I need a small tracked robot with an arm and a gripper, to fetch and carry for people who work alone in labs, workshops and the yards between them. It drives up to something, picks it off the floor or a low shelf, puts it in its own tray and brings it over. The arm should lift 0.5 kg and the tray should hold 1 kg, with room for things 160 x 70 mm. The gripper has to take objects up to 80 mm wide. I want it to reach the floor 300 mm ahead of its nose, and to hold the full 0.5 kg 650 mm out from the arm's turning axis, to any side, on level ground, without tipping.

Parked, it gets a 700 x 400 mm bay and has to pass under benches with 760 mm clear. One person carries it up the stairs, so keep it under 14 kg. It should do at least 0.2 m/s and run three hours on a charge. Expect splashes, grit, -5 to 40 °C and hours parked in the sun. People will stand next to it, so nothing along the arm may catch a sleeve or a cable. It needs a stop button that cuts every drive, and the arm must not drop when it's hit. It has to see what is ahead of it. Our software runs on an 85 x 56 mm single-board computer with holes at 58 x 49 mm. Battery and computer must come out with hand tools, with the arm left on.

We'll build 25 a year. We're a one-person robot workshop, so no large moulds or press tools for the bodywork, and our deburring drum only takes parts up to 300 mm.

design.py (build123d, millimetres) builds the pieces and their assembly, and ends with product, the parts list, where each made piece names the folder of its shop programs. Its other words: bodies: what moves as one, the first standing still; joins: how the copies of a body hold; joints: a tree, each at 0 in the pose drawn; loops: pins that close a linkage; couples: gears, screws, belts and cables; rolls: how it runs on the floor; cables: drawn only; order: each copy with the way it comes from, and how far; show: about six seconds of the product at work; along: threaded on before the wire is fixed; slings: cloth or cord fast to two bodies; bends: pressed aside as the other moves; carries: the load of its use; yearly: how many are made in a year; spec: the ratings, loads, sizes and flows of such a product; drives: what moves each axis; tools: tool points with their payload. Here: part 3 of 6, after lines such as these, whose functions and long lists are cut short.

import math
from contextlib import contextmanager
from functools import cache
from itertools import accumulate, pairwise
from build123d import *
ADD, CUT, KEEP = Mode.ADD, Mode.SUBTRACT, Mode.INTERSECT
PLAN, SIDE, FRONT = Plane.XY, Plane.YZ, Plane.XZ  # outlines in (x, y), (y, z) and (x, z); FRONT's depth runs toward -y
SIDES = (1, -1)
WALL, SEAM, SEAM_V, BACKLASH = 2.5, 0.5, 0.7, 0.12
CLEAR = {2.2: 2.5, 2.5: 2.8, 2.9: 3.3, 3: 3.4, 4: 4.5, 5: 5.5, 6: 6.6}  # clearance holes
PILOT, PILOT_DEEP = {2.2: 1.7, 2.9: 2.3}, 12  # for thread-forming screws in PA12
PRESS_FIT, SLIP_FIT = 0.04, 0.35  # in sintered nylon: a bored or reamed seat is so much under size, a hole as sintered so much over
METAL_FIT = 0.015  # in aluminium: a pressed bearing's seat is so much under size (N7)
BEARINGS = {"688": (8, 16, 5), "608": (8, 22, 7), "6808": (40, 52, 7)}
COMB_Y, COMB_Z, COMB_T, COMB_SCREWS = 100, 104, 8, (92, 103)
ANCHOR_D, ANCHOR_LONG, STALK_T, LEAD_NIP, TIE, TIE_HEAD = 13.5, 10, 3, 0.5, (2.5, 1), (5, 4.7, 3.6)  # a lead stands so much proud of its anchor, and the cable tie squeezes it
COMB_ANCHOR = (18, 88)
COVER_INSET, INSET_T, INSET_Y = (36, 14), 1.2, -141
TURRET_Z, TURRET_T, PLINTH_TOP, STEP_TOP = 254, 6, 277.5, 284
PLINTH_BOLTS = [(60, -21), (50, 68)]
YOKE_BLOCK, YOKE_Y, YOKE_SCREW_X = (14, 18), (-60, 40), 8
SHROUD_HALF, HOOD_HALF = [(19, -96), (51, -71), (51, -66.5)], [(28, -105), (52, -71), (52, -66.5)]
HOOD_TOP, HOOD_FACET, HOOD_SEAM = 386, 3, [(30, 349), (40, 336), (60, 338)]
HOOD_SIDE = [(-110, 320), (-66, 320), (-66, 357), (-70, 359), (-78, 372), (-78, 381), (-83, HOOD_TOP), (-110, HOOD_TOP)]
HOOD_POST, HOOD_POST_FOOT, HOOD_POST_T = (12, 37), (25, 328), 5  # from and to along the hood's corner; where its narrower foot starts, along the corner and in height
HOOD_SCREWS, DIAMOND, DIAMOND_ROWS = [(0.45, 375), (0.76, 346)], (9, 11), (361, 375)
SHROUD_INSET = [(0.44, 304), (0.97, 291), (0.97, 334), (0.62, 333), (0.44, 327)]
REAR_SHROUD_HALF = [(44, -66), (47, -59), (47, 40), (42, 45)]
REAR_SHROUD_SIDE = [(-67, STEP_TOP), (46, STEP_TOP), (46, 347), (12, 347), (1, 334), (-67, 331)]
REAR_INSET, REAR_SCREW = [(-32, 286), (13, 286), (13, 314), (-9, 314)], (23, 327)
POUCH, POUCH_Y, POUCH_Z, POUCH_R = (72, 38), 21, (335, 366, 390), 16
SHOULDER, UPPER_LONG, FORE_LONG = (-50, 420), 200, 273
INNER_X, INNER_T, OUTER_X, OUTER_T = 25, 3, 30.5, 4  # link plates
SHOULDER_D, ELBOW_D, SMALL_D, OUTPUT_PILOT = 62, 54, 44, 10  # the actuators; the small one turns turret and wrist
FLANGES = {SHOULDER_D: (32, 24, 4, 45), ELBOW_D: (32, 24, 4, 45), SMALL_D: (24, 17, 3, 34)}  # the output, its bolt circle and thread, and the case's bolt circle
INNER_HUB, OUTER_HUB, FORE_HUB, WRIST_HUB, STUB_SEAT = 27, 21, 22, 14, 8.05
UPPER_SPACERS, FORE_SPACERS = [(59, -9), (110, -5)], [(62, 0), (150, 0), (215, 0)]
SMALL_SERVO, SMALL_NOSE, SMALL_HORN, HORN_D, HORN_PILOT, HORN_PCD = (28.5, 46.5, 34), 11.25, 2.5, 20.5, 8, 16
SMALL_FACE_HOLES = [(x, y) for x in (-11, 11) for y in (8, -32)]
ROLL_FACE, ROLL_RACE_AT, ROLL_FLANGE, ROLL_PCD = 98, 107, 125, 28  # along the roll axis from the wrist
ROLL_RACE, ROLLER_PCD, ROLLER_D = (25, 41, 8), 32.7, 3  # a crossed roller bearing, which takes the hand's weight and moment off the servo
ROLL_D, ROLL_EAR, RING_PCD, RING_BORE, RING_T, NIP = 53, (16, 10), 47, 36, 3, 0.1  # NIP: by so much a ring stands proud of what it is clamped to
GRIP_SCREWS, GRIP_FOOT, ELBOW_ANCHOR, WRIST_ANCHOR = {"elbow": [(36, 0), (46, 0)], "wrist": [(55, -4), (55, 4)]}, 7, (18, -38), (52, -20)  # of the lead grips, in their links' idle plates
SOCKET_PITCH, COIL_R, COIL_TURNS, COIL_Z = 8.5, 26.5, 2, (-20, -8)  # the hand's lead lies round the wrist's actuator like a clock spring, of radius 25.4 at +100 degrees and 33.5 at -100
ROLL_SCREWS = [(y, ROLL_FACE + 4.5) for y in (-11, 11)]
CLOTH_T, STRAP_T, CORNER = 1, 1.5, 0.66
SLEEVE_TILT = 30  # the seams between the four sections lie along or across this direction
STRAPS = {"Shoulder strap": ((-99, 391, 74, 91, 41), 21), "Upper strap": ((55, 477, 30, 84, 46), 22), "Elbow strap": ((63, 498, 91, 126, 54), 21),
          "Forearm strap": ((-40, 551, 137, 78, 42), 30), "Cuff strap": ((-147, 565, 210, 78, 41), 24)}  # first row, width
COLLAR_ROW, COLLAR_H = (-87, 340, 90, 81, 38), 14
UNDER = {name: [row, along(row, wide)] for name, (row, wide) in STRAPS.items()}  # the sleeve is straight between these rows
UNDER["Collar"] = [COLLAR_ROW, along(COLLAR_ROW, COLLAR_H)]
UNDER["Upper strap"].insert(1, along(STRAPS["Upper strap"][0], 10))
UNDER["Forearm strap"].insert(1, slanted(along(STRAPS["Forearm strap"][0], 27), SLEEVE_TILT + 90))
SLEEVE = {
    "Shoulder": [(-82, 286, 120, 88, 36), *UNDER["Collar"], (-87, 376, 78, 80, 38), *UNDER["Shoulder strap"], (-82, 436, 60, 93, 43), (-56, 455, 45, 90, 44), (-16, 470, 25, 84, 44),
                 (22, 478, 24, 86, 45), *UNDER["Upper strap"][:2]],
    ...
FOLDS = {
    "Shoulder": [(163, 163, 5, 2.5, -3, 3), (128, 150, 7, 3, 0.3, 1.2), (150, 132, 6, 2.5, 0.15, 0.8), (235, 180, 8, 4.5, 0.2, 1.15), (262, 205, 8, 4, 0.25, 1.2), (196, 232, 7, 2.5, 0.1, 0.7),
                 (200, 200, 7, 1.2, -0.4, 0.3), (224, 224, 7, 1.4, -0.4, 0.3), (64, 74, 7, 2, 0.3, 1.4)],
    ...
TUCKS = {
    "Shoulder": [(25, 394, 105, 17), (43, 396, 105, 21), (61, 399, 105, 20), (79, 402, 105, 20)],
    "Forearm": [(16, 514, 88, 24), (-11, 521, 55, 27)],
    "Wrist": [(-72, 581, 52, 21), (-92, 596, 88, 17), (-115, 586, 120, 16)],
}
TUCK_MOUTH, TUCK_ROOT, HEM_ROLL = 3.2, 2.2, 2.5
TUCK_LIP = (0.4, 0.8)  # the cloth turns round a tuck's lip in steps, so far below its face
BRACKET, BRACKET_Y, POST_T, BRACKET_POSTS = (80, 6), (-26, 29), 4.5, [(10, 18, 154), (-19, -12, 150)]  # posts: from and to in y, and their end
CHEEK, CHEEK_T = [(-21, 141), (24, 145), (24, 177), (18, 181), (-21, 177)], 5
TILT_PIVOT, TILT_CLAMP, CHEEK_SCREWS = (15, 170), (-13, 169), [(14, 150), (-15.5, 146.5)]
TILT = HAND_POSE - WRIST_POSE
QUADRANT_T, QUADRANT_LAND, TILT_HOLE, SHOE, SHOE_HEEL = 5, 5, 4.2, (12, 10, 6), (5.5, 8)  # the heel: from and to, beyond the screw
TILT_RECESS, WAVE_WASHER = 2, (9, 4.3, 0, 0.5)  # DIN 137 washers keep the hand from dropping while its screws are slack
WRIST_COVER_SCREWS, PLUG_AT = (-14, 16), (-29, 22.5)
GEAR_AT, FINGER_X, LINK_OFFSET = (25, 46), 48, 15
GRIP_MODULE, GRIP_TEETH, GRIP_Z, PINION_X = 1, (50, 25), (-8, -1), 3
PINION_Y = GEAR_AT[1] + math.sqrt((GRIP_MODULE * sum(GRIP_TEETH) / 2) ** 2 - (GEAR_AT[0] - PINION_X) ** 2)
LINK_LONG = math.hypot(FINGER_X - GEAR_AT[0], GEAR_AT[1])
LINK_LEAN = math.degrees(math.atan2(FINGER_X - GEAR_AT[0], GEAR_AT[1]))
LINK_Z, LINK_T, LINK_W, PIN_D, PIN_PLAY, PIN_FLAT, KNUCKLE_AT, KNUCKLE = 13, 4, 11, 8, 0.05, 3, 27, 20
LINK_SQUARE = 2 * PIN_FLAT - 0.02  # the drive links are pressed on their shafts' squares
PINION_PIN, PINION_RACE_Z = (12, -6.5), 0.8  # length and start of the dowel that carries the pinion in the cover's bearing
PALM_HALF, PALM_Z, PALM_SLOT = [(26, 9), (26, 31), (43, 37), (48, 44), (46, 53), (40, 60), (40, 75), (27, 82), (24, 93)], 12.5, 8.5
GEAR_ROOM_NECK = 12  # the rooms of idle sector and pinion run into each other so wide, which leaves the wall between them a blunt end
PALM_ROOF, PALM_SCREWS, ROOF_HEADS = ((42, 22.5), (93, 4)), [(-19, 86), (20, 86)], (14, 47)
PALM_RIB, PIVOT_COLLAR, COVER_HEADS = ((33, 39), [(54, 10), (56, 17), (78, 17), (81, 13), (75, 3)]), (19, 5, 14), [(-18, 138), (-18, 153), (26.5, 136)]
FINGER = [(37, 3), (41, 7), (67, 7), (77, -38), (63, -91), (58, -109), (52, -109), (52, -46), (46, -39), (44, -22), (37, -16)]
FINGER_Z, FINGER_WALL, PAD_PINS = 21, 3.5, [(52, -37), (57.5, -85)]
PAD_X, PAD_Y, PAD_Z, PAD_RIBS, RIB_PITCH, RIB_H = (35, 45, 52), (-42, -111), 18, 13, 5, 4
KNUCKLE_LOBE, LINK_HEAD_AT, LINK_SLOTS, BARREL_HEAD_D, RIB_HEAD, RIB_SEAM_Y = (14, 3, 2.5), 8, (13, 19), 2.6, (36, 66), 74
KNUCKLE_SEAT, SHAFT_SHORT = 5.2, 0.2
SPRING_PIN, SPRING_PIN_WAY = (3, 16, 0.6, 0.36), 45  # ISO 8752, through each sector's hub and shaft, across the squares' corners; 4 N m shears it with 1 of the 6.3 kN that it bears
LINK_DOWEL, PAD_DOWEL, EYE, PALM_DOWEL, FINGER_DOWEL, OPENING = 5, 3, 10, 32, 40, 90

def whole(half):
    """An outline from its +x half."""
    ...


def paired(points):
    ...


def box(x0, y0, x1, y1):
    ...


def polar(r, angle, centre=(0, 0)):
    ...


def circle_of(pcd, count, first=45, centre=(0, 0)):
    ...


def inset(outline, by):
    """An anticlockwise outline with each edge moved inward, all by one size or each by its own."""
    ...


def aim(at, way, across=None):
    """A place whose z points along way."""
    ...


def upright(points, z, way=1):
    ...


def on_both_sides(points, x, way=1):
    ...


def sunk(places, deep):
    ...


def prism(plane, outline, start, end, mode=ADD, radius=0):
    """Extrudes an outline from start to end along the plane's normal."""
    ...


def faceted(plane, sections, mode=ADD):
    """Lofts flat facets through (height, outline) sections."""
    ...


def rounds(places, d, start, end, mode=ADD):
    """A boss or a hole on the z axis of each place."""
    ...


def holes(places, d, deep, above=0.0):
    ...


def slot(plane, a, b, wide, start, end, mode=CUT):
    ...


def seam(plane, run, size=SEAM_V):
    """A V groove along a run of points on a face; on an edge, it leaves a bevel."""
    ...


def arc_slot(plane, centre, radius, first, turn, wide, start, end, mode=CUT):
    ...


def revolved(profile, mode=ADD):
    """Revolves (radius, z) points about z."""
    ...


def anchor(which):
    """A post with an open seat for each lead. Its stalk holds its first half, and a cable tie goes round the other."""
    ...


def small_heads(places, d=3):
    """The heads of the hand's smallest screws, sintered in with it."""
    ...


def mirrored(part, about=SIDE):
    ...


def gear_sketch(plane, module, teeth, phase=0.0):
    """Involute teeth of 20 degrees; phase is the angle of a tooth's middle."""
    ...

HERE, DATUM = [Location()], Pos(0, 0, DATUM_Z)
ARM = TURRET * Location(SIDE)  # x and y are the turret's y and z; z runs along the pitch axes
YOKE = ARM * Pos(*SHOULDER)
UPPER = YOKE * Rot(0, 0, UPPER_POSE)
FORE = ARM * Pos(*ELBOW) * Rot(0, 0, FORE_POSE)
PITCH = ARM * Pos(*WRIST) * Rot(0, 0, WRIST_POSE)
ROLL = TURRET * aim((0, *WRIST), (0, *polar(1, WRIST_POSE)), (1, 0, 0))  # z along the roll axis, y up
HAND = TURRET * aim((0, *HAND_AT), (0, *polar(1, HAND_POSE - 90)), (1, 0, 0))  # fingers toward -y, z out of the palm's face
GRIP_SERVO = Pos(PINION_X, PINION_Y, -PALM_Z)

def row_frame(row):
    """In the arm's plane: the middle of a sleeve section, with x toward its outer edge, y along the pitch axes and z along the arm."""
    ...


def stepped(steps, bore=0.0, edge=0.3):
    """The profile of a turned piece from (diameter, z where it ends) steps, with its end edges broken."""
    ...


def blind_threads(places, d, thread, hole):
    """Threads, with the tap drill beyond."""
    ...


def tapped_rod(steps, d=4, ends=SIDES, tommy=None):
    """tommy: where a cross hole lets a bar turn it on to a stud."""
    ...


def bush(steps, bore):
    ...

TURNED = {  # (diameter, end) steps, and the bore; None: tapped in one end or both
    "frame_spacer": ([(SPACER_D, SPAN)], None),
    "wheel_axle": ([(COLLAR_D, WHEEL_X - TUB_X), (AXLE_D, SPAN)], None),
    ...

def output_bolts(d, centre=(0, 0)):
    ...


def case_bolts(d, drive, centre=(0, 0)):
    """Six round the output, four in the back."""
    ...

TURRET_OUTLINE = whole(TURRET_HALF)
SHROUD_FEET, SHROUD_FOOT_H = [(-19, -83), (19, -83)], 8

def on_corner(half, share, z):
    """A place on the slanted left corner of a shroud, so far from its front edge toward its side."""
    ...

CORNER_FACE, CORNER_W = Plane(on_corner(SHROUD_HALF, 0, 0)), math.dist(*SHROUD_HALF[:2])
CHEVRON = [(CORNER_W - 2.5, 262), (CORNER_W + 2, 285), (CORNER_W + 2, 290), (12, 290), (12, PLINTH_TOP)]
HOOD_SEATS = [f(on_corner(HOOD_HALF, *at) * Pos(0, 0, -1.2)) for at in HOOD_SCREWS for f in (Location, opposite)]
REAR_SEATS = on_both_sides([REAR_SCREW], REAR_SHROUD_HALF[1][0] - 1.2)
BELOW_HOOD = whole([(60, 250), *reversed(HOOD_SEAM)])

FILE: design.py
def make_plinth():
    foot, inner = TURRET_Z + TURRET_T, REAR_SHROUD_HALF[1][0] - WALL
    bolts = upright(paired(PLINTH_BOLTS), PLINTH_TOP)
    with BuildPart() as plinth:
        faceted(PLAN, [(foot, inset(TURRET_OUTLINE, 1)), (PLINTH_TOP - 1.5, inset(TURRET_OUTLINE, 3.5)), (PLINTH_TOP, inset(TURRET_OUTLINE, 5))])
        prism(PLAN, inset(TURRET_OUTLINE, 6), foot, PLINTH_TOP - WALL, CUT)
        rounds(bolts, 12, foot - PLINTH_TOP, 0)
        step = inset(whole(REAR_SHROUD_HALF), [-1.5] * 7 + [0])
        faceted(PLAN, [(PLINTH_TOP, step), (STEP_TOP - 1.5, step), (STEP_TOP, whole(REAR_SHROUD_HALF))])
        prism(PLAN, box(-37, -76, 37, 42), foot, STEP_TOP, CUT, radius=4)
        prism(PLAN, box(-33, 36, 33, 48), foot, PLINTH_TOP + 3, CUT)
        wide, long = POUCH
        for s in SIDES:  # posts that carry the cable well and take the rear shroud's screws
            prism(PLAN, box(s * 33, REAR_SCREW[0] - 6, s * inner, REAR_SCREW[0] + 6), STEP_TOP, POUCH_Z[0] - SEAM)
        prism(PLAN, box(-wide / 2, POUCH_Y - long / 2, wide / 2, POUCH_Y + long / 2), POUCH_Z[0] - 10, POUCH_Z[1], radius=POUCH_R)
        prism(PLAN, box(2 - wide / 2, POUCH_Y + 2 - long / 2, wide / 2 - 2, POUCH_Y - 2 + long / 2), POUCH_Z[0] - 10, POUCH_Z[1], CUT, radius=POUCH_R - 2)
        prism(PLAN, box(REAR_SHROUD_HALF[1][0], REAR_INSET[0][0] - 0.4, 60, REAR_INSET[0][0] + 0.4), PLINTH_TOP, STEP_TOP, CUT)  # seam across the step
        holes(on_both_sides([REAR_SCREW], inner), 5, 6)
        holes(bolts, CLEAR[6], PLINTH_TOP - foot)
        holes(upright(SHROUD_FEET, PLINTH_TOP), CLEAR[2.9], WALL)
        prism(CORNER_FACE, inset(CHEVRON, -SEAM), -3.5, 8, CUT)
        prism(PLAN, box(-100, -120, 0, 120), 0, 400, CUT)
        mirror(about=SIDE)
    return plinth.part


def shroud_room(half):
    return inset(whole(half), [WALL, WALL, -1, WALL, WALL, WALL])


def make_front_shroud():
    plan, tuck = whole(SHROUD_HALF), (2, 0, 0, 0, 2, 3)
    (front, back), (toe, foot), neck, top = HOOD_POST, HOOD_POST_FOOT, HOOD_SEAM[0][1] + 2, HOOD_TOP - 7
    with BuildPart() as post:  # rises inside the hood and takes its screws
        prism(Plane(on_corner(HOOD_HALF, 0, 0)), [(toe, foot), (back, foot), (back, top), (front, top), (front, neck), (toe, neck)], -WALL - HOOD_POST_T, -WALL)
        with BuildPart(mode=KEEP):
            prism(PLAN, inset(plan, 0.5), 320, neck)
            prism(PLAN, inset(whole(HOOD_HALF), 1), neck, HOOD_TOP)
            rounds(HOOD_SEATS, 10, -8, 0)
    with BuildPart() as shroud:
        faceted(PLAN, [(PLINTH_TOP, inset(plan, tuck)), (292, plan), (HOOD_SEAM[0][1] + 1, plan)])
        faceted(PLAN, [(PLINTH_TOP, inset(shroud_room(SHROUD_HALF), tuck)), (292, shroud_room(SHROUD_HALF)), (HOOD_SEAM[0][1] + 1, shroud_room(SHROUD_HALF))], CUT)
        prism(FRONT, BELOW_HOOD, 60, 110, KEEP)
        add(post.part)
        prism(CORNER_FACE, [CHEVRON[0], (CORNER_W, 285), (CORNER_W, 292), (12, 292), CHEVRON[4]], -3, 0)
        prism(PLAN, box(SHROUD_FEET[1][0] - 4, -90, SHROUD_FEET[1][0] + 4, -79), PLINTH_TOP, PLINTH_TOP + 4)
        rounds(upright(SHROUD_FEET, PLINTH_TOP), 7, 0, SHROUD_FOOT_H)
        rounds(upright(SHROUD_FEET, PLINTH_TOP), PILOT[2.9], 0, SHROUD_FOOT_H, CUT)
        prism(CORNER_FACE, inset([(u * CORNER_W, z) for u, z in SHROUD_INSET], -0.4), -INSET_T, 1, CUT)
        for a, b in pairwise([(SHROUD_HALF[0][1] + tuck[-1], PLINTH_TOP), (SHROUD_HALF[0][1], 292), (SHROUD_HALF[0][1], HOOD_SEAM[0][1] + 1)]):  # seam beside the front face
            slot(SIDE, a, b, 1.4, SHROUD_HALF[0][0] - 1.6, SHROUD_HALF[0][0] - 0.8)
        holes(sunk(HOOD_SEATS, WALL - 1.2), 5, 6)
        prism(PLAN, box(-100, -120, 0, 120), 0, 400, CUT)
        mirror(about=SIDE)
    return shroud.part

def make_shroud_hood():
    plan = whole(HOOD_HALF)
    wide, high = DIAMOND
    with BuildPart() as hood:
        faceted(PLAN, [(320, plan), (HOOD_TOP - 1.5, plan), (HOOD_TOP, inset(plan, [1.2, 0, 0, 0, 1.2, 1.2]))])
        prism(PLAN, shroud_room(HOOD_HALF), 320, HOOD_TOP - 1, CUT)
        prism(PLAN, inset(shroud_room(HOOD_HALF), -0.3), HOOD_TOP - 1, HOOD_TOP, CUT)
        prism(SIDE, HOOD_SIDE, -60, 60, KEEP)
        prism(FRONT, inset(BELOW_HOOD, -SEAM), 60, 110, CUT)
        corner = on_corner(HOOD_HALF, HOOD_FACET / math.dist(*HOOD_HALF[:2]), 0).position
        for s in SIDES:  # narrow facets on the front corners
            prism(PLAN, [(s * (HOOD_HALF[0][0] - HOOD_FACET), HOOD_HALF[0][1]), (s * corner.X, corner.Y), (s * corner.X, HOOD_HALF[0][1])], 320, HOOD_TOP, CUT)
        seam(FRONT.offset(-HOOD_HALF[0][1]), [(s * HOOD_SEAM[0][0], HOOD_SEAM[0][1] + SEAM) for s in SIDES], 1)
        for z in DIAMOND_ROWS:
            for x in (k * (wide + 0.8) for k in (-1.5, -0.5, 0.5, 1.5)):
                prism(FRONT, [(x - wide / 2, z), (x, z - high / 2), (x + wide / 2, z), (x, z + high / 2)], 95, 110, CUT)
        holes(HOOD_SEATS, 9, 0, 3)
        holes(HOOD_SEATS, CLEAR[4], 3)
    return hood.part


def make_rear_shroud():
    plan, side = whole(REAR_SHROUD_HALF), REAR_SHROUD_HALF[1][0]
    with BuildPart() as shroud:
        faceted(SIDE, [(-side, inset(REAR_SHROUD_SIDE, (0, 0, 2, 2, 2, 0))), (2 - side, REAR_SHROUD_SIDE), (side - 2, REAR_SHROUD_SIDE), (side, inset(REAR_SHROUD_SIDE, (0, 0, 2, 2, 2, 0)))])
        prism(PLAN, plan, STEP_TOP, HOOD_TOP, KEEP)
        prism(PLAN, inset(plan, [WALL] * 7 + [-1]), STEP_TOP, HOOD_TOP, CUT)
        for s in SIDES:
            prism(SIDE, inset(REAR_INSET, -0.4), s * (side - INSET_T), s * (side + 1), CUT)
            prism(SIDE, box(REAR_INSET[2][0], REAR_INSET[2][1] + 0.4, 46, REAR_INSET[2][1] + 1.4), s * (side - 0.8), s * (side + 1), CUT)  # seam
        holes(REAR_SEATS, 9, 0, 3)
        holes(REAR_SEATS, CLEAR[4], 3)
    return shroud.part


def make_shroud_inset():
    with BuildPart() as part:
        prism(PLAN, [(u * CORNER_W, z) for u, z in SHROUD_INSET], 0, INSET_T)
    return part.part


def make_rear_inset():
    with BuildPart() as part:
        prism(PLAN, REAR_INSET, 0, INSET_T)
    return part.part


# ================================================================ links
GUARDS = {  # row, length, the plates' outer face, screws across the section, the part of the ring that is kept
    "turret": (COLLAR_ROW, COLLAR_H, INNER_X + INNER_T, (-12, 12), (-60, 20)),
    "upper": (STRAPS["Upper strap"][0], 18, OUTER_X + OUTER_T, (-23, -11), (-29, 60)),
    "forearm": (STRAPS["Forearm strap"][0], 16, INNER_X + INNER_T, (2, 15), (-24, 80)),
}
GUARD_SEAT_H, FORMER_T = 4, {"turret": 2, "upper": 2.2, "forearm": 2.5}
ANCHORS = {  # the body, the frame of the piece that carries it, its place there with x toward the tie's head, and each lead with the way that its seat opens
    "comb": ("hull", Pos(0, COMB_Y, 0), aim((COMB_ANCHOR[0], -COMB_T / 2, COMB_ANCHOR[1]), (0, 1, 0), (0, 0, -1)), [("arm", 90), ("hand", -90)]),
    "turret": ("turret", ARM * row_frame(COLLAR_ROW), Pos(SHOULDER[0] - COLLAR_ROW[0] - COLLAR_ROW[3] / 2, SOCKET_PITCH / 2, 26), [("arm", -90), ("arm", 90)]),
    "upper": ("upper arm", ARM * row_frame(GUARDS["upper"][0]), Pos(3, 0) * Rot(0, 0, 180), [("arm", -90), ("hand", 90)]),
    "elbow": ("forearm", FORE, aim((*ELBOW_ANCHOR, -1.5 * SOCKET_PITCH), (-1, 0, 0), (0, 0, -1)), [("arm", 180)]),
    "forearm": ("forearm", ARM * row_frame(GUARDS["forearm"][0]), Pos(21, 0) * Rot(0, 0, 180), [("arm", 90), ("hand", -90)]),
    "wrist": ("wrist", PITCH, aim((*WRIST_ANCHOR, 0), (-1, 0, 0), (0, -1, 0)), [("hand", -90), ("tool", 90)]),
}


def guard_screws(which):
    """In the guard's own frame."""
    _, long, face, across, _ = GUARDS[which]
    return [aim((x, s * (face + GUARD_SEAT_H), long / 2), (0, s, 0)) for x in across for s in SIDES]


def guard_holes(which, link):
    """Where the guard's screws meet a link's plates."""
    points = [(link.inverse() * ARM * row_frame(GUARDS[which][0]) * place).position for place in guard_screws(which)[::2]]
    return [(p.X, p.Y) for p in points]


def link_plate(outline, hubs, windows, t, bores):
    with BuildPart() as plate:
        prism(PLAN, outline, 0, t, radius=4)
        for x, radius in hubs:
            rounds([Pos(x, 0)], 2 * radius, 0, t)
        for window in windows:
            prism(PLAN, window, 0, t, CUT, radius=3)
        for points, d in bores:
            holes(upright(points, t), d, t)
    return plate.part


def case_bores(d, drive, centre=(0, 0)):
    """An actuator's case: its output passes the drive side, and a pivot stub sits in the other."""
    return [([centre], FLANGES[d][0] + 1 if drive else STUB_SEAT), (case_bolts(d, drive, centre), CLEAR[3])]


def output_bores(d, drive, centre=(0, 0)):
    """An actuator's output is bolted to the drive side; the other runs on the stub."""
    return [(output_bolts(d, centre), CLEAR[FLANGES[d][2]]), ([centre], OUTPUT_PILOT + 0.3)] if drive else [([centre], BEARINGS["688"][1] - METAL_FIT)]


def grip_bores(which, drive):
    """A lead grip is screwed to the idle plate."""
    return [] if drive else [(GRIP_SCREWS[which], CLEAR[2.2])]


def yoke_cheek(drive):
    about = lambda points: [(y - SHOULDER[0], z - SHOULDER[1]) for y, z in points]
    foot = TURRET_Z + TURRET_T
    return link_plate(about([(-68, foot), (47, foot), (47, 277), (-18, 314), (-26, 420), (-74, 420), (-68, 340)]), [(0, INNER_HUB)],
                      [about([(-50, 270), (24, 270), (24, 277), (-30, 306), (-32, 334), (-58, 334), (-58, 282)]), about([(-60, 360), (-33, 360), (-35, 388), (-62, 388)])], INNER_T,
                      [*case_bores(SHOULDER_D, drive), (about([(y, foot + YOKE_BLOCK[1] / 2) for y in YOKE_Y]), CLEAR[4]), (guard_holes("turret", YOKE), 3)])


def make_drive_cheek():
    return yoke_cheek(True)


def make_idle_cheek():
    return yoke_cheek(False)


def upper_plate(drive):
    """Cranked next to the shoulder, so that it clears strap, cloth and hood when the arm reaches down."""
    ends = (0, UPPER_LONG)
    bores = output_bores(SHOULDER_D, drive) + output_bores(ELBOW_D, drive, (UPPER_LONG, 0))
    return link_plate([(0, -19), (24, -27), (56, -27), (84, -19), (UPPER_LONG, -19), (UPPER_LONG, 17), (150, 11), (72, 11), (46, -5), (29, -5), (0, 17)], [(x, OUTER_HUB) for x in ends],
                      [box(76, -11, 101, 3), box(144, -11, 176, 4)], OUTER_T, [*bores, (UPPER_SPACERS, CLEAR[4]), (guard_holes("upper", UPPER), 3)])


def make_upper_drive_plate():
    return upper_plate(True)


def make_upper_idle_plate():
    return upper_plate(False)


def forearm_plate(drive):
    return link_plate([(0, -24), (50, -16), (FORE_LONG, -15), (FORE_LONG, 15), (150, 15), (110, 11), (70, 11), (0, 24)], [(0, INNER_HUB), (FORE_LONG, FORE_HUB)],
                      [*[box(32, -9, 54, 7)] * drive, box(70, -9, 142, 4), box(158, -8, 180, 8), box(223, -8, 249, 8)], INNER_T,
                      [*case_bores(ELBOW_D, drive), *case_bores(SMALL_D, drive, (FORE_LONG, 0)), (FORE_SPACERS, CLEAR[4]), (guard_holes("forearm", FORE), 3), *grip_bores("elbow", drive)])


def make_forearm_drive_plate():
    return forearm_plate(True)


def make_forearm_idle_plate():
    return forearm_plate(False)


def make_upper_spacer():
    return tapped_rod(TURNED["upper_spacer"][0])


def make_forearm_spacer():
    return tapped_rod(TURNED["forearm_spacer"][0])


def make_pivot_stub():
    return bush(*TURNED["pivot_stub"])


def wrist_plate(drive):
    half, end = ROLL_EAR[0], ROLL_FACE + ROLL_EAR[1]
    return link_plate([(0, -12), (end - 20, -half), (end, -half), (end, half), (end - 20, half), (0, 12)], [(0, WRIST_HUB)], [[(22, -6), (50, -7), (50, 7), (22, 6)], [(60, -7.5), (90, -9), (90, 9), (60, 7.5)]], OUTER_T,
                      [*output_bores(SMALL_D, drive), ([(z, y) for y, z in ROLL_SCREWS], CLEAR[4]), *grip_bores("wrist", drive)])


def make_wrist_plate():
    return wrist_plate(True)


def make_wrist_idle_plate():
    return wrist_plate(False)


def grip_foot(which, plate, end):
    slot(PLAN, *GRIP_SCREWS[which], GRIP_FOOT, -plate, end, ADD)
    holes(upright(GRIP_SCREWS[which], -plate, -1), PILOT[2.2], 8)


def make_elbow_lead_grip():
    """Holds the arm's lead on the forearm, before it turns into the elbow's socket."""
    (x, y), (first, last) = ELBOW_ANCHOR, GRIP_SCREWS["elbow"]
    with BuildPart() as grip:
        prism(PLAN, [first, (first[0] - 6, -12), (x - ANCHOR_LONG / 2, y + 8), (x - ANCHOR_LONG / 2, y - 4), (x + 2, y - 4), last], -INNER_X, STALK_T - INNER_X)
        prism(PLAN, box(x - ANCHOR_LONG / 2, y - 4, x, y + 4), -INNER_X, -2 * SOCKET_PITCH)
        grip_foot("elbow", INNER_X, 10 - INNER_X)
        anchor("elbow")
    return grip.part


def make_wrist_lead_grip():
    """Holds both leads straight behind the roll servo's sockets."""
    (x, y), (first, _) = WRIST_ANCHOR, GRIP_SCREWS["wrist"]
    with BuildPart() as grip:
        prism(PLAN, [(x - ANCHOR_LONG / 2, y), (x, y), (first[0] + 2, first[1] - 6), (first[0] + 2, first[1] + 4), (x - ANCHOR_LONG / 2, first[1] - 4)], -STALK_T / 2 - 0.5, STALK_T / 2 + 0.5)
        grip_foot("wrist", OUTER_X, STALK_T / 2 + 0.5)
        anchor("wrist")
    return grip.part


ROLL_SERVO_HOLES = [(-x, -y) for x, y in SMALL_FACE_HOLES]
ROLL_WEB, ROLL_ROOM, ROLL_SEAT, ROLL_SIDE_TAP, RING_TAP, SEAT_CHAMFER = 3, 35, 12, (7.5, 9.5), (6, 7.5), 0.4
RACE_END = ROLL_RACE_AT + ROLL_RACE[2]
ROLL_LONG = RACE_END - NIP - ROLL_FACE
ROLL_SIDE_HOLES, RING_HOLES = on_both_sides([(y, z - ROLL_FACE) for y, z in ROLL_SCREWS], OUTER_X), circle_of(RING_PCD, 8, 22.5)


def make_roll_housing():
    """A cup for the bearing, with ears for the wrist plates and a tab for the servo's tail."""
    half, high = ROLL_EAR
    ears, tab = box(-OUTER_X, -half, OUTER_X, half), box(-16, 0, 16, 37)
    with BuildPart() as housing:
        for wings, end in (([ears, tab], ROLL_WEB), ([ears], high)):
            with BuildSketch():
                Circle(ROLL_D / 2)
                for wing in wings:
                    Polygon(*wing, align=None)
                fillet([corner for corner in vertices() if abs(corner.X) < ROLL_D / 2], 4.5)
            extrude(amount=end)
        rounds(HERE, ROLL_D, 0, ROLL_LONG)
        top = [Pos(0, 0, ROLL_LONG)]
        holes(top, ROLL_RACE[1], ROLL_RACE[2] - NIP)
        holes(top, ROLL_ROOM, ROLL_LONG - ROLL_WEB)
        holes(top, HORN_D + 1.5, ROLL_LONG)
        chamfer(housing.edges().group_by(Axis.Z)[-1].sort_by(SortBy.RADIUS)[0], SEAT_CHAMFER)
        holes(upright(ROLL_SERVO_HOLES, ROLL_WEB), CLEAR[2.5], ROLL_WEB)
        blind_threads(ROLL_SIDE_HOLES, 4, *ROLL_SIDE_TAP)
        blind_threads(upright(RING_HOLES, ROLL_LONG), 2.5, *RING_TAP)
    return housing.part


def make_roll_ring():
    """Clamps the bearing's split outer ring."""
    with BuildPart() as ring:
        revolved(box(RING_BORE / 2, 0, ROLL_D / 2, RING_T))
        holes(upright(RING_HOLES, RING_T), CLEAR[2.5], RING_T)
    return ring.part


def make_roll_hub():
    """Lies on the servo's horn; the shaft's screws clamp the bearing's inner ring against it."""
    steps, bore = TURNED["roll_hub"]
    with BuildPart() as hub:
        revolved(stepped(steps, bore))
        holes(upright(circle_of(HORN_PCD, 4), steps[-1][1]), CLEAR[2.5], steps[-1][1])
    return hub.part


ROLL_FOOT = ROLL_RACE_AT + 2 * NIP
ROLL_SHAFT = [(d, z - ROLL_FOOT) for d, z in ((ROLL_RACE[0], RACE_END), (29, RACE_END + 1), (RING_BORE - 1, ROLL_FLANGE))]
ROLL_HEADS, FLANGE_TAP = ROLL_FACE + SMALL_HORN + ROLL_SEAT - ROLL_FOOT, (5.5, 7)


def make_roll_shaft():
    top = ROLL_SHAFT[-1][1]
    with BuildPart() as shaft:
        revolved(stepped(ROLL_SHAFT, HORN_PILOT))
        holes(upright(circle_of(HORN_PCD, 4), top), 5, top - ROLL_HEADS)
        holes(upright(circle_of(HORN_PCD, 4), top), CLEAR[2.5], top)
        blind_threads(upright(circle_of(ROLL_PCD, 4, 0), top), 3, *FLANGE_TAP)
    return shaft.part


# ================================================================ sleeve
def ring_sketch(row, less, plane=PLAN):
    """A sleeve section, so much smaller all round."""
    *_, deep, half = row
    with BuildSketch(plane) as sketch:
        RectangleRounded(deep - 2 * less, 2 * (half - less), CORNER * half - less)
    return sketch.sketch


def sleeve_guard(row, long, face, screws, kept, hole=CLEAR[3], grip=None, wall_t=2):
    """Holds the cloth off the link, and gives a strap something to pull on."""
    across = [place.position.X for place in screws]
    with BuildPart() as guard:
        extrude(ring_sketch(row, CLOTH_T), long)
        extrude(ring_sketch(row, CLOTH_T + wall_t), long, mode=CUT)
        for s in SIDES:
            prism(PLAN, box(min(across) - 5, s * face, max(across) + 5, s * row[4]), max(screws[0].position.Z - 7, 0), min(screws[0].position.Z + 7, long))
        extrude(ring_sketch(row, CLOTH_T), long, mode=KEEP)
        prism(PLAN, box(kept[0], -60, kept[1], 60), 0, long, KEEP)
        holes(screws, max(hole, 6.5), 0, 25)
        holes(screws, hole, GUARD_SEAT_H)
        if grip:  # a stalk from the ring holds the link's leads
            (x, y, z), wall = ANCHORS[grip][2].position, math.copysign(row[3] / 2 - CLOTH_T - 1, sum(kept))
            near, root = (x + math.copysign(ANCHOR_D / 2 + more, wall) for more in (2, -3))
            prism(FRONT, [(wall, 0), (wall, long), (near, z + ANCHOR_LONG / 2), (root, z + ANCHOR_LONG / 2), (root, z)], -y - STALK_T / 2, -y + STALK_T / 2)
            anchor(grip)
    return guard.part


def link_guard(which):
    row, long, face, _, kept = GUARDS[which]
    return sleeve_guard(row, long, face, guard_screws(which), kept, grip=which, wall_t=FORMER_T[which])


def make_turret_collar():
    return link_guard("turret")


def make_upper_guard():
    return link_guard("upper")


def make_forearm_guard():
    return link_guard("forearm")


CUFF = ARM * row_frame(STRAPS["Cuff strap"][0])
CUFF_SEATS = [CUFF.inverse() * ROLL * place for place in on_both_sides(ROLL_SCREWS, OUTER_X + OUTER_T + GUARD_SEAT_H)]


def make_cuff_collar():
    """Sits on the heads of the roll housing's screws, which clamp metal only."""
    return sleeve_guard(*STRAPS["Cuff strap"], OUTER_X + OUTER_T, CUFF_SEATS, (-60, 60), hole=7 + SLIP_FIT)


CORNER_TURNS, SIDE_SHARES = (0, 18, 32, 39, 45, 51, 58, 72, 90), (0.12, 0.24, 0.34, 0.42, 0.5, 0.58, 0.66, 0.76, 0.88)
PIPING, MIDDLE_SEAM, SLEEVE_STEP, SLEEVE_SPAN = 2, 15, 3.5, 3


def half_section(deep, half):
    """Points round one side of a section from its inner edge: across, sideways, the normal, and whether a piped seam runs there."""
    r = CORNER * half
    corner = [(r - r * math.cos(math.radians(a)), half - r + r * math.sin(math.radians(a)), -math.cos(math.radians(a)), math.sin(math.radians(a)), a == 45) for a in CORNER_TURNS]
    first = [(0, 0, -1, 0, 0), (0, (half - r) / 2, -1, 0, 0), *corner]
    return [*first, *[(r + share * (deep - 2 * r), half, 0, 1, 0) for share in SIDE_SHARES], *[(deep - a, b, -na, nb, seam) for a, b, na, nb, seam in reversed(first)]]


def eased(a, b, first, last, t):
    """From a to b with these slopes at its ends, which are held back so that it never turns round."""
    first, last = (math.copysign(min(abs(slope), 2 * abs(b - a)), slope) for slope in (first, last))
    return a + (b - a) * t * t * (3 - 2 * t) + t * (1 - t) * (first * (1 - t) - last * t)


def off_tuck(point, y, z, way, deep):
    along_it, beside, _ = (point - Vector(y, z)).rotate(Axis.Z, -way)
    return math.hypot(max(along_it - deep, 0), beside)


@cache
def sleeve_sections(name):
    """Points of the left panel's sections, in layers from its face to its back, turned so that its two seams lie along x or y."""
    rows = SLEEVE[name]
    rails = [(y, z, *polar(deep, way - 90, (y, z)), half) for y, z, way, deep, half in rows]
    steps = [(math.dist(a[:2], b[:2]) + math.dist(a[2:4], b[2:4])) / 2 for a, b in zip(rails, rails[1:])]
    starts = [sum(steps[:k]) for k in range(len(rails))]
    straight = [any(a in band and b in band for band in UNDER.values()) for a, b in zip(rows, rows[1:])]
    rates = [[(v - u) / step for u, v in zip(a, b)] for a, b, step in zip(rails, rails[1:], steps)]
    slopes = [rates[0], *[a if straight[k] else b if straight[k + 1] else [2 * p * q / (p + q) if p * q > 0 else 0 for p, q in zip(a, b)] for k, (a, b) in enumerate(zip(rates, rates[1:]))], rates[-1]]
    smooth = [(starts[k], starts[k + 1]) for k in range(len(steps)) if straight[k]] + [(0, 0), (starts[-1], starts[-1])]
    ridge = lambda t: (1 - t * t) * math.exp(-0.8 * t * t)

    def section_at(s):
        k = max(i for i in range(len(steps)) if starts[i] <= max(s, 0))
        t, h = (s - starts[k]) / steps[k], steps[k]
        uy, uz, vy, vz, half = [eased(a, b, h * p, h * q, t) for a, b, p, q in zip(rails[k], rails[k + 1], slopes[k], slopes[k + 1])]
        deep = math.hypot(vy - uy, vz - uz)
        across, free = Vector(vy - uy, vz - uz) / deep, min(1, min(max(a - s, s - b, 0) for a, b in smooth) / 9)
        points, advance = [], [across.X * rates[k][i + 1] - across.Y * rates[k][i] for i in (0, 2)]
        for j, (a, b, na, nb, seam) in enumerate(half_section(deep, half)):
            v = a / deep
            room = min(1, 1.3 * ((1 - v) * advance[0] + v * advance[1]))  # no folds in the crook of a bend
            fold = sum(high * ridge((s - s0 - (s1 - s0) * v) / wide) * math.sin(math.pi * (v - v0) / (v1 - v0)) for s0, s1, wide, high, v0, v1 in FOLDS[name] if v0 < v < v1)
            fold *= min([1, *[(off_tuck(Vector(uy, uz) + across * a, *tuck) / 9) ** 2 for tuck in TUCKS.get(name, ())]])  # a tuck draws the cloth beside it smooth
            piping = PIPING * (seam + (name == "Forearm" and j == MIDDLE_SEAM) * min(1, (s / starts[2]) ** 2))
            hem = HEM_ROLL * math.sin(2 * (s - starts[-2]) / steps[-1]) if name == "Wrist" and s > starts[-2] else 0
            normal = across * na + Vector(0, 0, nb)
            points.append((Vector(uy, uz, b) + across * a + normal * (free * room * (fold + piping) + hem), normal))
        return points, Vector(-across.Y, across.X)

    count, sections = SLEEVE_SPAN * round(starts[-1] / SLEEVE_STEP / SLEEVE_SPAN), []
    for i in range(count + 1):
        s = starts[-1] * i / count
        (points, way), (before, _), (after, _) = section_at(s), section_at(max(s - SLEEVE_STEP, 0)), section_at(min(s + SLEEVE_STEP, starts[-1]))
        normals = [(q - p).cross(n.cross(way)).normalized() for (_, n), (p, _), (q, _) in zip(points, before, after)]
        flush = max(0, 1 - min(i, count - i) / 4)  # toward a seam, the inner face goes over into the section's plane
        normals = [square * (1 - flush) + n * flush / max(0.5, n.dot(square)) for (_, n), square in zip(points, normals)]
        sections.append([[(p - n * less).rotate(Axis.Z, -SLEEVE_TILT) for (p, _), n in zip(points, normals)] for less in (0, *TUCK_LIP, CLOTH_T)])
    return sections


def cloth_curve(points):
    usual = half_section(100, 46)
    return Edge.make_spline(points, parameters=[0, *accumulate(math.dist(a[:2], b[:2]) for a, b in zip(usual, usual[1:]))])


def draped(wires):
    """A solid through many sections, lofted a few at a time."""
    sides = [face for k in range(0, len(wires) - 1, SLEEVE_SPAN) for face in Shell.make_loft(wires[k:k + SLEEVE_SPAN + 1]).faces()]
    return Solid(Shell([Face(wires[0]), *sides, Face(wires[-1])])).fix()


def half_pad(rows, below):
    """The solid under these rows of points, down to so far below the middle plane."""
    down = Vector(0, 0, -below)
    return draped([Wire([cloth_curve(row), *Wire.make_polygon([row[-1], row[-1] + down, row[0] + down, row[0]], close=False).edges()]) for row in rows])


def tucks(name, more, start=-10):
    """The tucks' clefts, so much wider all round."""
    with BuildPart() as clefts:
        for y, z, way, deep in TUCKS[name]:
            root, flare = TUCK_ROOT / 2 + more, (TUCK_MOUTH - TUCK_ROOT) / 2 * (1 + 8 / deep)
            with BuildSketch(Plane(Rot(0, 0, -SLEEVE_TILT) * Pos(y, z, start) * Rot(0, 0, way))):
                with BuildLine():
                    end = deep - TUCK_ROOT / 2
                    Polyline((end, root), (-8, root + flare), (-8, -root - flare), (end, -root))
                    ThreePointArc((end, -root), (end + root, 0), (end, root))
                make_face()
            extrude(amount=80)
    return clefts.part


@cache
def sleeve_panel(name):
    """Its seam allowances, 8 wide, are turned in and not drawn."""
    sections = sleeve_sections(name)
    with BuildPart() as panel:
        add(draped([Wire([cloth_curve(outer), Edge.make_line(outer[-1], inner[-1]), cloth_curve(inner[::-1]), Edge.make_line(inner[0], outer[0])]) for outer, *_, inner in sections]))
        if name in TUCKS:
            add(tucks(name, TUCK_LIP[1]), mode=CUT)
            for layer, more in ((1, TUCK_LIP[0]), (2, 0)):
                add(half_pad([layers[layer] for layers in sections], 5) & (tucks(name, CLOTH_T, 0) - tucks(name, more)))
    return panel.part


def make_left_shoulder_panel():
    return sleeve_panel("Shoulder")


def make_right_shoulder_panel():
    return mirrored(sleeve_panel("Shoulder"), PLAN)


def make_left_elbow_panel():
    return sleeve_panel("Elbow")


def make_right_elbow_panel():
    return mirrored(sleeve_panel("Elbow"), PLAN)


def make_left_forearm_panel():
    return sleeve_panel("Forearm")


def make_right_forearm_panel():
    return mirrored(sleeve_panel("Forearm"), PLAN)


def make_left_wrist_panel():
    return sleeve_panel("Wrist")


def make_right_wrist_panel():
    return mirrored(sleeve_panel("Wrist"), PLAN)


STRAP_LAP, STRAP_GAP = 14, 0.1


def strap_sizes(name):
    """Depth, half width and corner radius that the strap lies on, and its own width."""
    if name == "Pouch strap":
        return POUCH[0] + 2 * CLOTH_T, POUCH[1] / 2 + CLOTH_T, POUCH_R + CLOTH_T, 12
    (*_, deep, half), wide = STRAPS[name]
    return deep, half, CORNER * half, wide


def strap(name):
    """Elastic webbing, wound once round; its end is lapped over its start and sewn."""
    deep, half, r, wide = strap_sizes(name)
    a, lift = deep / 2, STRAP_T + STRAP_GAP
    path = lambda out: [(r - a, half + out), (a + out, half + out), (a + out, -half - out), (-a - out, -half - out), (-a - out, half + lift + out), (r - a + STRAP_LAP, half + lift + out)]
    with BuildPart() as band:
        with BuildSketch():
            with BuildLine():
                for out in (0, STRAP_T):
                    start, *corners, end = path(out)
                    FilletPolyline(start, *corners, end, radius=r + out)
                for k in (0, -1):
                    Line(path(0)[k], path(STRAP_T)[k])
            make_face()
        extrude(amount=wide, dir=(0, 0, 1))
    return band.part


def make_shoulder_strap():
    return strap("Shoulder strap")


def make_upper_strap():
    return strap("Upper strap")


def make_elbow_strap():
    return strap("Elbow strap")


def make_forearm_strap():
    return strap("Forearm strap")


def make_cuff_strap():
    return strap("Cuff strap")


def make_pouch_strap():
    return strap("Pouch strap")


def pouch_body(more, below=0):
    (wide, long), (foot, shoulder, top) = POUCH, POUCH_Z
    with BuildPart() as body:
        prism(PLAN, box(-wide / 2 - more, -long / 2 - more, wide / 2 + more, long / 2 + more), -below, top - foot + more, radius=POUCH_R + more)
        fillet(body.faces().sort_by(Axis.Z)[-1].edges(), POUCH_R - 1 + more)
        side, roof, crest = long / 2 + more, top - foot + more, 0.6 + 0.4 * more
        for s in SIDES:  # piped seams, which run out above the strap
            for x, out in ((-crest - 2, -0.3), (-crest, PIPING / 2), (crest, PIPING / 2), (crest + 2, -0.3)):
                with BuildSketch(SIDE.offset(s * (wide / 2 - POUCH_R - 4) + x)):
                    Polygon(*whole([(side - 1, shoulder - foot - 3), (side + out, shoulder - foot + 5), (side + out, roof + out)]), align=None)
                    fillet(vertices().group_by(Axis.Y)[-1], POUCH_R - 1 + more + out)
            loft(ruled=True)
    return body.part


def make_cable_pouch():
    """Covers the harness's slack loop behind the shoulder."""
    with BuildPart() as pouch:
        add(pouch_body(CLOTH_T))
        add(pouch_body(0), mode=CUT)
    return pouch.part


# ================================================================ gripper
BRACKET_TOP, CHEEK_X = ROLL_FLANGE + BRACKET[1], BRACKET[0] / 2
PALM_BOSSES = [HAND.inverse() * ROLL * place for place in on_both_sides([TILT_PIVOT], CHEEK_X)]
PIVOT_AT, CLAMP_AT = (tuple((HAND.inverse() * ROLL * Pos(0, *point)).position)[1:] for point in (TILT_PIVOT, TILT_CLAMP))  # in the hand's y and z
CLAMP_R, CLAMP_WAY = math.dist(PIVOT_AT, CLAMP_AT), math.degrees(math.atan2(CLAMP_AT[1] - PIVOT_AT[1], CLAMP_AT[0] - PIVOT_AT[0]))
OUTER_AT = (GEAR_AT[0] + LINK_OFFSET, GEAR_AT[1])
GRIP_SERVO_SEATS = [GRIP_SERVO * place for place in upright(SMALL_FACE_HOLES, WALL)]
NOSE_SCREW, SERVO_HOLE = (0, 21), 2.6  # the servo's holes are drilled close, in the jig of the shafts' bearings, and so set the pinion's mesh
LINK_PLAY, EYE_D = 0.4, LINK_DOWEL + 0.1
BRACKET_BORE, BRACKET_TAP = 20, (5, 7)
BRACKET_SIDE_HOLES = on_both_sides([(y, z - ROLL_FLANGE) for y, z in CHEEK_SCREWS], CHEEK_X)
BRACKET_TOP_HOLES = [aim((x, BRACKET_Y[1], BRACKET[1] / 2), (0, 1, 0)) for x in WRIST_COVER_SCREWS]
CHEEK_EDGE, CHEEK_HOLES = 0.8, [([TILT_PIVOT, TILT_CLAMP], 10, TILT_RECESS, TILT_HOLE), (CHEEK_SCREWS, 6.2, 1.8, CLEAR[3])]  # where, counterbore, its depth, hole


def make_wrist_bracket():
    with BuildPart() as bracket:
        prism(PLAN, box(-CHEEK_X, BRACKET_Y[0], CHEEK_X, BRACKET_Y[1]), 0, BRACKET[1], radius=7)
        for s in SIDES:
            for low, high, end in BRACKET_POSTS:
                prism(PLAN, box(s * (CHEEK_X - POST_T), low, s * CHEEK_X, high), BRACKET[1], end - ROLL_FLANGE)
        for points, d in ((circle_of(ROLL_PCD, 4, 0), CLEAR[3]), ([(0, 0)], BRACKET_BORE), ([PLUG_AT], 8)):
            holes(upright(points, BRACKET[1]), d, BRACKET[1])
        holes(BRACKET_SIDE_HOLES, 3, POST_T)
        blind_threads(BRACKET_TOP_HOLES, 2.5, *BRACKET_TAP)
    return bracket.part


WRIST_COVER_SEATS = [aim((x, BRACKET_Y[1] + 4.5, ROLL_FLANGE + BRACKET[1] / 2), (0, 1, 0)) for x in WRIST_COVER_SCREWS]


def make_wrist_cover():
    foot = BRACKET_Y[1]
    with BuildPart() as cover:
        for x0, x1, start in ((-22, 22, ROLL_FLANGE - 0.5), (23, 30, ROLL_FLANGE + 7)):
            outline = box(x0, start, x1, 158)
            faceted(FRONT, [(-foot, outline), (-foot - 6, outline), (-foot - 7, inset(outline, 1))])
        prism(FRONT, box(20, 134, 25, 156), -foot - 5, -foot)
        small_heads([aim((x, foot + 7, z), (0, 1, 0)) for x, z in COVER_HEADS])
        holes(WRIST_COVER_SEATS, 5, 0, 4)
        holes(WRIST_COVER_SEATS, CLEAR[2.5], 5)
    return cover.part


@cache
def make_left_wrist_cheek():
    with BuildPart() as cheek:
        prism(PLAN, CHEEK, 0, CHEEK_T, radius=5)
        chamfer(cheek.faces().sort_by(Axis.Z)[-1].edges(), CHEEK_EDGE)
        for points, head, deep, d in CHEEK_HOLES:
            holes(upright(points, CHEEK_T), head, deep)
            holes(upright(points, CHEEK_T), d, CHEEK_T)
    return cheek.part


def make_right_wrist_cheek():
    return mirrored(make_left_wrist_cheek())


SHOE_PLAN, HEEL_PLAN = (box(-SHOE[0] / 2, start, SHOE[0] / 2, SHOE_HEEL[1]) for start in (-SHOE[1] / 2, SHOE_HEEL[0]))


def make_tilt_shoe():
    """A strap clamp: its heel stands on the cheek, and its toe presses the palm's quadrant, along whose rib it runs."""
    with BuildPart() as shoe:
        prism(PLAN, SHOE_PLAN, 0, SHOE[2])
        prism(PLAN, HEEL_PLAN, SHOE[2], SHOE[2] + QUADRANT_T)
        holes(upright([(0, 0)], SHOE[2]), 4, SHOE[2])
    return shoe.part


def palm_half(s, dowel_hole):
    """What the palm's halves share: the plan, the shafts' bearings, and the slots and pin bosses for the outer links."""
    prism(PLAN, whole(PALM_HALF), 0, s * PALM_Z, radius=2)
    rounds(upright(paired([OUTER_AT]), 0, s), EYE, 0, PALM_DOWEL / 2)
    for side in SIDES:
        prism(PLAN, [(side * 26.1, 0), (side * 60, 0), (side * 60, 54), (side * 33, 54), (side * 33, 36), (side * 26.1, 31)], 0, s * PALM_SLOT, CUT)
    rounds(upright(paired([GEAR_AT]), 0), PIN_D, -30, 30, CUT)
    rounds(upright(paired([OUTER_AT]), 0), dowel_hole, -30, 30, CUT)

def make_palm():
    """The rear half: gear room, the face that the servo is screwed to, and a slotted quadrant behind each cheek."""
    with BuildPart() as room:
        rounds(upright(paired([GEAR_AT]), 0), GRIP_MODULE * GRIP_TEETH[0] + 4, -PALM_SLOT, 0)
        prism(PLAN, box(-OUTER_AT[0] + EYE / 2 - 1, 0, OUTER_AT[0] - EYE / 2 + 1, 100), -PALM_SLOT, 0, KEEP)
        rounds(upright([(PINION_X, PINION_Y)], 0), GRIP_MODULE * GRIP_TEETH[1] + 4, -PALM_SLOT, 0)
        prism(PLAN, [*paired([GEAR_AT]), (PINION_X, PINION_Y)], -PALM_SLOT, 0)
        slot(PLAN, (-GEAR_AT[0], GEAR_AT[1]), (PINION_X, PINION_Y), GEAR_ROOM_NECK, -PALM_SLOT, 0, ADD)
    with BuildPart() as palm:
        palm_half(-1, LINK_DOWEL - PRESS_FIT)
        rounds(PALM_BOSSES, 13, -22, 0)
        d, start, end = PIVOT_COLLAR
        for size, a, b in ((d - 2, start, start + 2), (d - 3.5, start + 2, start + 3), (d, start + 3, end)):
            rounds(PALM_BOSSES, size, -b, -a)
        for s in SIDES:
            inner, outer = sorted((s * (CHEEK_X - QUADRANT_T), s * CHEEK_X))
            prism(SIDE, [(62, -PALM_Z + 1), polar(CLAMP_R, CLAMP_WAY, PIVOT_AT), polar(CLAMP_R, CLAMP_WAY + TILT, PIVOT_AT), (PIVOT_AT[0] + 5, PIVOT_AT[1] - CLAMP_R), (PIVOT_AT[0] + 5, -PALM_Z + 1)], inner, outer)
            arc_slot(SIDE, PIVOT_AT, CLAMP_R, CLAMP_WAY, TILT, 2 * QUADRANT_LAND, inner, outer, ADD)
            arc_slot(SIDE, PIVOT_AT, CLAMP_R - SHOE[1] / 2 - 1.3, CLAMP_WAY - 4, TILT + 8, 2, *sorted((s * (CHEEK_X - QUADRANT_T - 3), s * (CHEEK_X - 1))), ADD)
            arc_slot(SIDE, PIVOT_AT, CLAMP_R, CLAMP_WAY, TILT, CLEAR[4], inner, outer)
        add(room.part, mode=CUT)
        rounds([GRIP_SERVO], HORN_D + 1, 0, PALM_Z, CUT)
        holes(GRIP_SERVO_SEATS, 5, 0, PALM_Z)
        for x, y in SMALL_FACE_HOLES[::2]:
            slot(Plane(GRIP_SERVO), (0, 0), (x, y), 5, WALL, PALM_Z)
        holes(GRIP_SERVO_SEATS, SERVO_HOLE, WALL)
        holes(PALM_BOSSES, 5, 7)
        holes(upright(PALM_SCREWS, 0), PILOT[2.2], 10)
        holes(upright([NOSE_SCREW], -PALM_Z, -1), 5, PALM_Z - 4)
        holes(upright([NOSE_SCREW], -PALM_Z, -1), CLEAR[2.2], PALM_Z)
        holes([aim((x, PALM_HALF[0][1], -6), (0, -1, 0)) for x in (-13, 13)], 8, 2.5)
    return palm.part


PALM_SEATS = upright(PALM_SCREWS, 4)


def make_palm_cover():
    (y0, z0), (y1, z1) = PALM_ROOF
    roof = [(y0 - 1.5, 0), (y1, 0), (y1, z1), (y0, z0), (y0 - 1.5, z0 - 2)]
    with BuildPart() as cover:
        palm_half(1, EYE_D)
        prism(SIDE, [(0, 0), (y1, 0), (y1, z1 - 2), (y0, z0 - 2), (0, z0)], -60, 60, KEEP)
        faceted(SIDE, [(-23, inset(roof, (0, 0, 1, 1, 0))), (-22, roof), (22, roof), (23, inset(roof, (0, 0, 1, 1, 0)))])
        prism(SIDE, PALM_RIB[1], *PALM_RIB[0], radius=1.5)
        rib_top = PALM_RIB[1][1][1]
        small_heads([Pos(*RIB_HEAD, rib_top)], BARREL_HEAD_D)
        seam(PLAN.offset(rib_top), [(x, RIB_SEAM_Y) for x in PALM_RIB[0]])
        slope, (x, y) = (z1 - z0) / (y1 - y0), ROOF_HEADS
        small_heads([aim((s * x, y, z0 + slope * (y - y0)), (0, -slope, 1)) for s in SIDES])
        for x, y in paired([GEAR_AT]):  # room for the drive links
            slot(PLAN, (x, y), (0.9 * x, y - 8), 16, PALM_Z, z0)
        rounds(upright(paired([GEAR_AT]), 0), PIN_D, 0, PALM_Z, CUT)
        _, seat, wide = BEARINGS["688"]
        for d, deep in ((22, PINION_RACE_Z), (seat - PRESS_FIT, PINION_RACE_Z + wide), (seat - 3, PINION_RACE_Z + wide + 0.4)):  # the pinion's outer bearing
            rounds(upright([(PINION_X, PINION_Y)], 0), d, 0, deep, CUT)
        prism(PLAN, box(-15, 45, 15, 62), 0, PALM_Z, CUT, radius=3)  # cored out
        holes(PALM_SEATS, 4.8, 0, 10)
        holes(PALM_SEATS, CLEAR[2.2], 4)
        rounds(upright([NOSE_SCREW], 0), PILOT[2.2], 0, 10, CUT)
        holes(upright([(18, 24)], PALM_Z), 9, 8)
    return cover.part


GRIP_PINION = (GRIP_MODULE, GRIP_TEETH[1], GRIP_Z[1] - GRIP_Z[0], GRIP_Z[0] + PALM_Z - SMALL_HORN)
SECTOR_HUB, PINION_BORE = 8, HORN_PILOT - 0.02
SECTORS = {"drive": (104, 228, 0), "idle": (-48, 24, 180 / GRIP_TEETH[0])}  # from, to, and the angle of a tooth


def make_grip_pinion():
    """Between the servo's horn and a bearing in the cover, which takes its dowel."""
    module, teeth, face, hub = GRIP_PINION
    with BuildPart() as gear:
        extrude(gear_sketch(PLAN.offset(hub), module, teeth), face)
        rounds(HERE, HORN_D, 0, hub)
        rounds(HERE, PINION_BORE, 0, hub + face, CUT)
        holes(upright(circle_of(HORN_PCD, 4), hub + face), CLEAR[2.5], hub + face)
    return gear.part


def sector_outline(which):
    first, last, _ = SECTORS[which]
    return [(0, 0), *[polar(40, first + (last - first) * k / 4) for k in range(5)]]


def link_way(s):
    """The way that the left (1) or right (-1) links point."""
    return s * LINK_LEAN - 90


def sector_pin(s):
    """Its ends lie clear of the teeth."""
    way = link_way(s) + 180 - s * SPRING_PIN_WAY
    return aim((*polar(SECTOR_HUB, way), GRIP_PINION[2] / 2), (*polar(1, way), 0), (0, 0, 1))


def sector_gear(which, s):
    face = GRIP_PINION[2]
    with BuildPart() as gear:
        extrude(gear_sketch(PLAN, GRIP_MODULE, GRIP_TEETH[0], SECTORS[which][2]), face)
        prism(PLAN, sector_outline(which), 0, face, KEEP)
        rounds(HERE, 2 * SECTOR_HUB, 0, face)
        rounds(HERE, PIN_D, 0, face, CUT)
        holes([sector_pin(s)], SPRING_PIN[0], 2 * SECTOR_HUB)
    return gear.part


def make_drive_sector():
    return sector_gear("drive", 1)


def make_idle_sector():
    return sector_gear("idle", -1)


SHAFT_LONG, SHAFT_TAP = 2 * (LINK_Z + LINK_T - SHAFT_SHORT), (7, 9)  # the washers clamp the links on the flats' shoulders
SHAFT_SQUARES = [(0, LINK_T - SHAFT_SHORT), (SHAFT_LONG - LINK_T + SHAFT_SHORT, SHAFT_LONG)]
SHAFT_CROSS_HOLE = aim((*polar((PIN_D - PIN_PLAY) / 2, SPRING_PIN_WAY), (SHAFT_LONG + sum(GRIP_Z)) / 2), (*polar(1, SPRING_PIN_WAY), 0))


def make_gear_shaft():
    with BuildPart() as shaft:
        revolved(stepped([(PIN_D - PIN_PLAY, SHAFT_LONG)]))
        for turn in range(0, 360, 90):
            for ends in SHAFT_SQUARES:
                prism(PLAN.rotated((0, 0, turn)), box(PIN_FLAT, -PIN_D, PIN_D, PIN_D), *ends, CUT)
        holes([SHAFT_CROSS_HOLE], SPRING_PIN[0], PIN_D, 1)
        blind_threads([Rot(180, 0, 0), Pos(0, 0, SHAFT_LONG)], 3, *SHAFT_TAP)
    return shaft.part


def make_drive_link():
    with BuildPart() as link:
        with BuildSketch():
            Polygon(*box(0, -LINK_W / 2, LINK_LONG, LINK_W / 2), align=None)
            with Locations((0, 0), (LINK_LONG, 0)):
                Circle(7)
            Rectangle(LINK_SQUARE, LINK_SQUARE, mode=CUT)
            with Locations((LINK_LONG, 0)):
                Circle(PIN_D / 2, mode=CUT)
            with Locations((KNUCKLE_AT, 0)):
                Circle(2, mode=CUT)
        extrude(amount=LINK_T)
    return link.part


def make_outer_link():
    half, ends = PALM_SLOT - LINK_PLAY, [Location(), Pos(LINK_LONG, 0)]
    with BuildPart() as link:
        prism(PLAN, box(0, -3, LINK_LONG, 3), -half, half)
        rounds(ends, EYE, -half, half)
        rounds([Pos(KNUCKLE_AT, 0)], EYE - 1.6, -half, half)  # a barrel of three knuckles
        for k in (-1, 0, 1):
            rounds([Pos(KNUCKLE_AT, 0, k * (2 * half + 0.8) / 3)], EYE, 0.4 - (half + 0.4) / 3, (half + 0.4) / 3 - 0.4)
        rounds(ends, EYE_D, -half, half, CUT)
        for s in SIDES:
            small_heads([aim((LINK_HEAD_AT, s * 3, 0), (0, s, 0))], 4)
            small_heads([aim((KNUCKLE_AT, s * EYE / 2, k * (2 * half + 0.8) / 3), (0, s, 0)) for k in (-1, 0, 1)], BARREL_HEAD_D)
            for z in SIDES:
                prism(FRONT, box(LINK_SLOTS[0], 1.5 * z, LINK_SLOTS[1], 5 * z), 2 * s, 3 * s, CUT, radius=0.8)
    return link.part


def make_knuckle():
    """A bumper that straddles a drive link."""
    with BuildPart() as knuckle:
        prism(PLAN, box(-KNUCKLE / 2, -KNUCKLE / 2, KNUCKLE / 2, KNUCKLE / 2), 0.5 - LINK_T, 8, radius=6.5)
        chamfer(knuckle.faces().sort_by(Axis.Z)[-1].edges(), 1)
        long, out, top = KNUCKLE_LOBE
        prism(PLAN, whole([(KNUCKLE / 2 - 1, KNUCKLE / 2 - 4), (long / 2 - out, KNUCKLE / 2 + out)]), 0.5 - LINK_T, top, radius=0.8)  # a lower lobe, on the outer side
        prism(PLAN, box(-KNUCKLE, -LINK_W / 2 - 0.3, KNUCKLE, LINK_W / 2 + 0.3), -LINK_T, 0, CUT)
        holes([Pos(0, 0, 8)], 10.5, 8 - KNUCKLE_SEAT)
        holes([Pos(0, 0, 8)], CLEAR[4], 8)
    return knuckle.part


def make_finger_pin():
    return tapped_rod(TURNED["finger_pin"][0], 5)


FINGER_BACK = inset(FINGER[::-1], 3)[::-1]
FINGER_DOWELS = [([(FINGER_X + LINK_OFFSET, 0)], LINK_DOWEL - PRESS_FIT), (PAD_PINS, PAD_DOWEL - PRESS_FIT)]
PAD_SCREW = aim((PAD_X[2] + 3, -100, 0), (1, 0, 0))
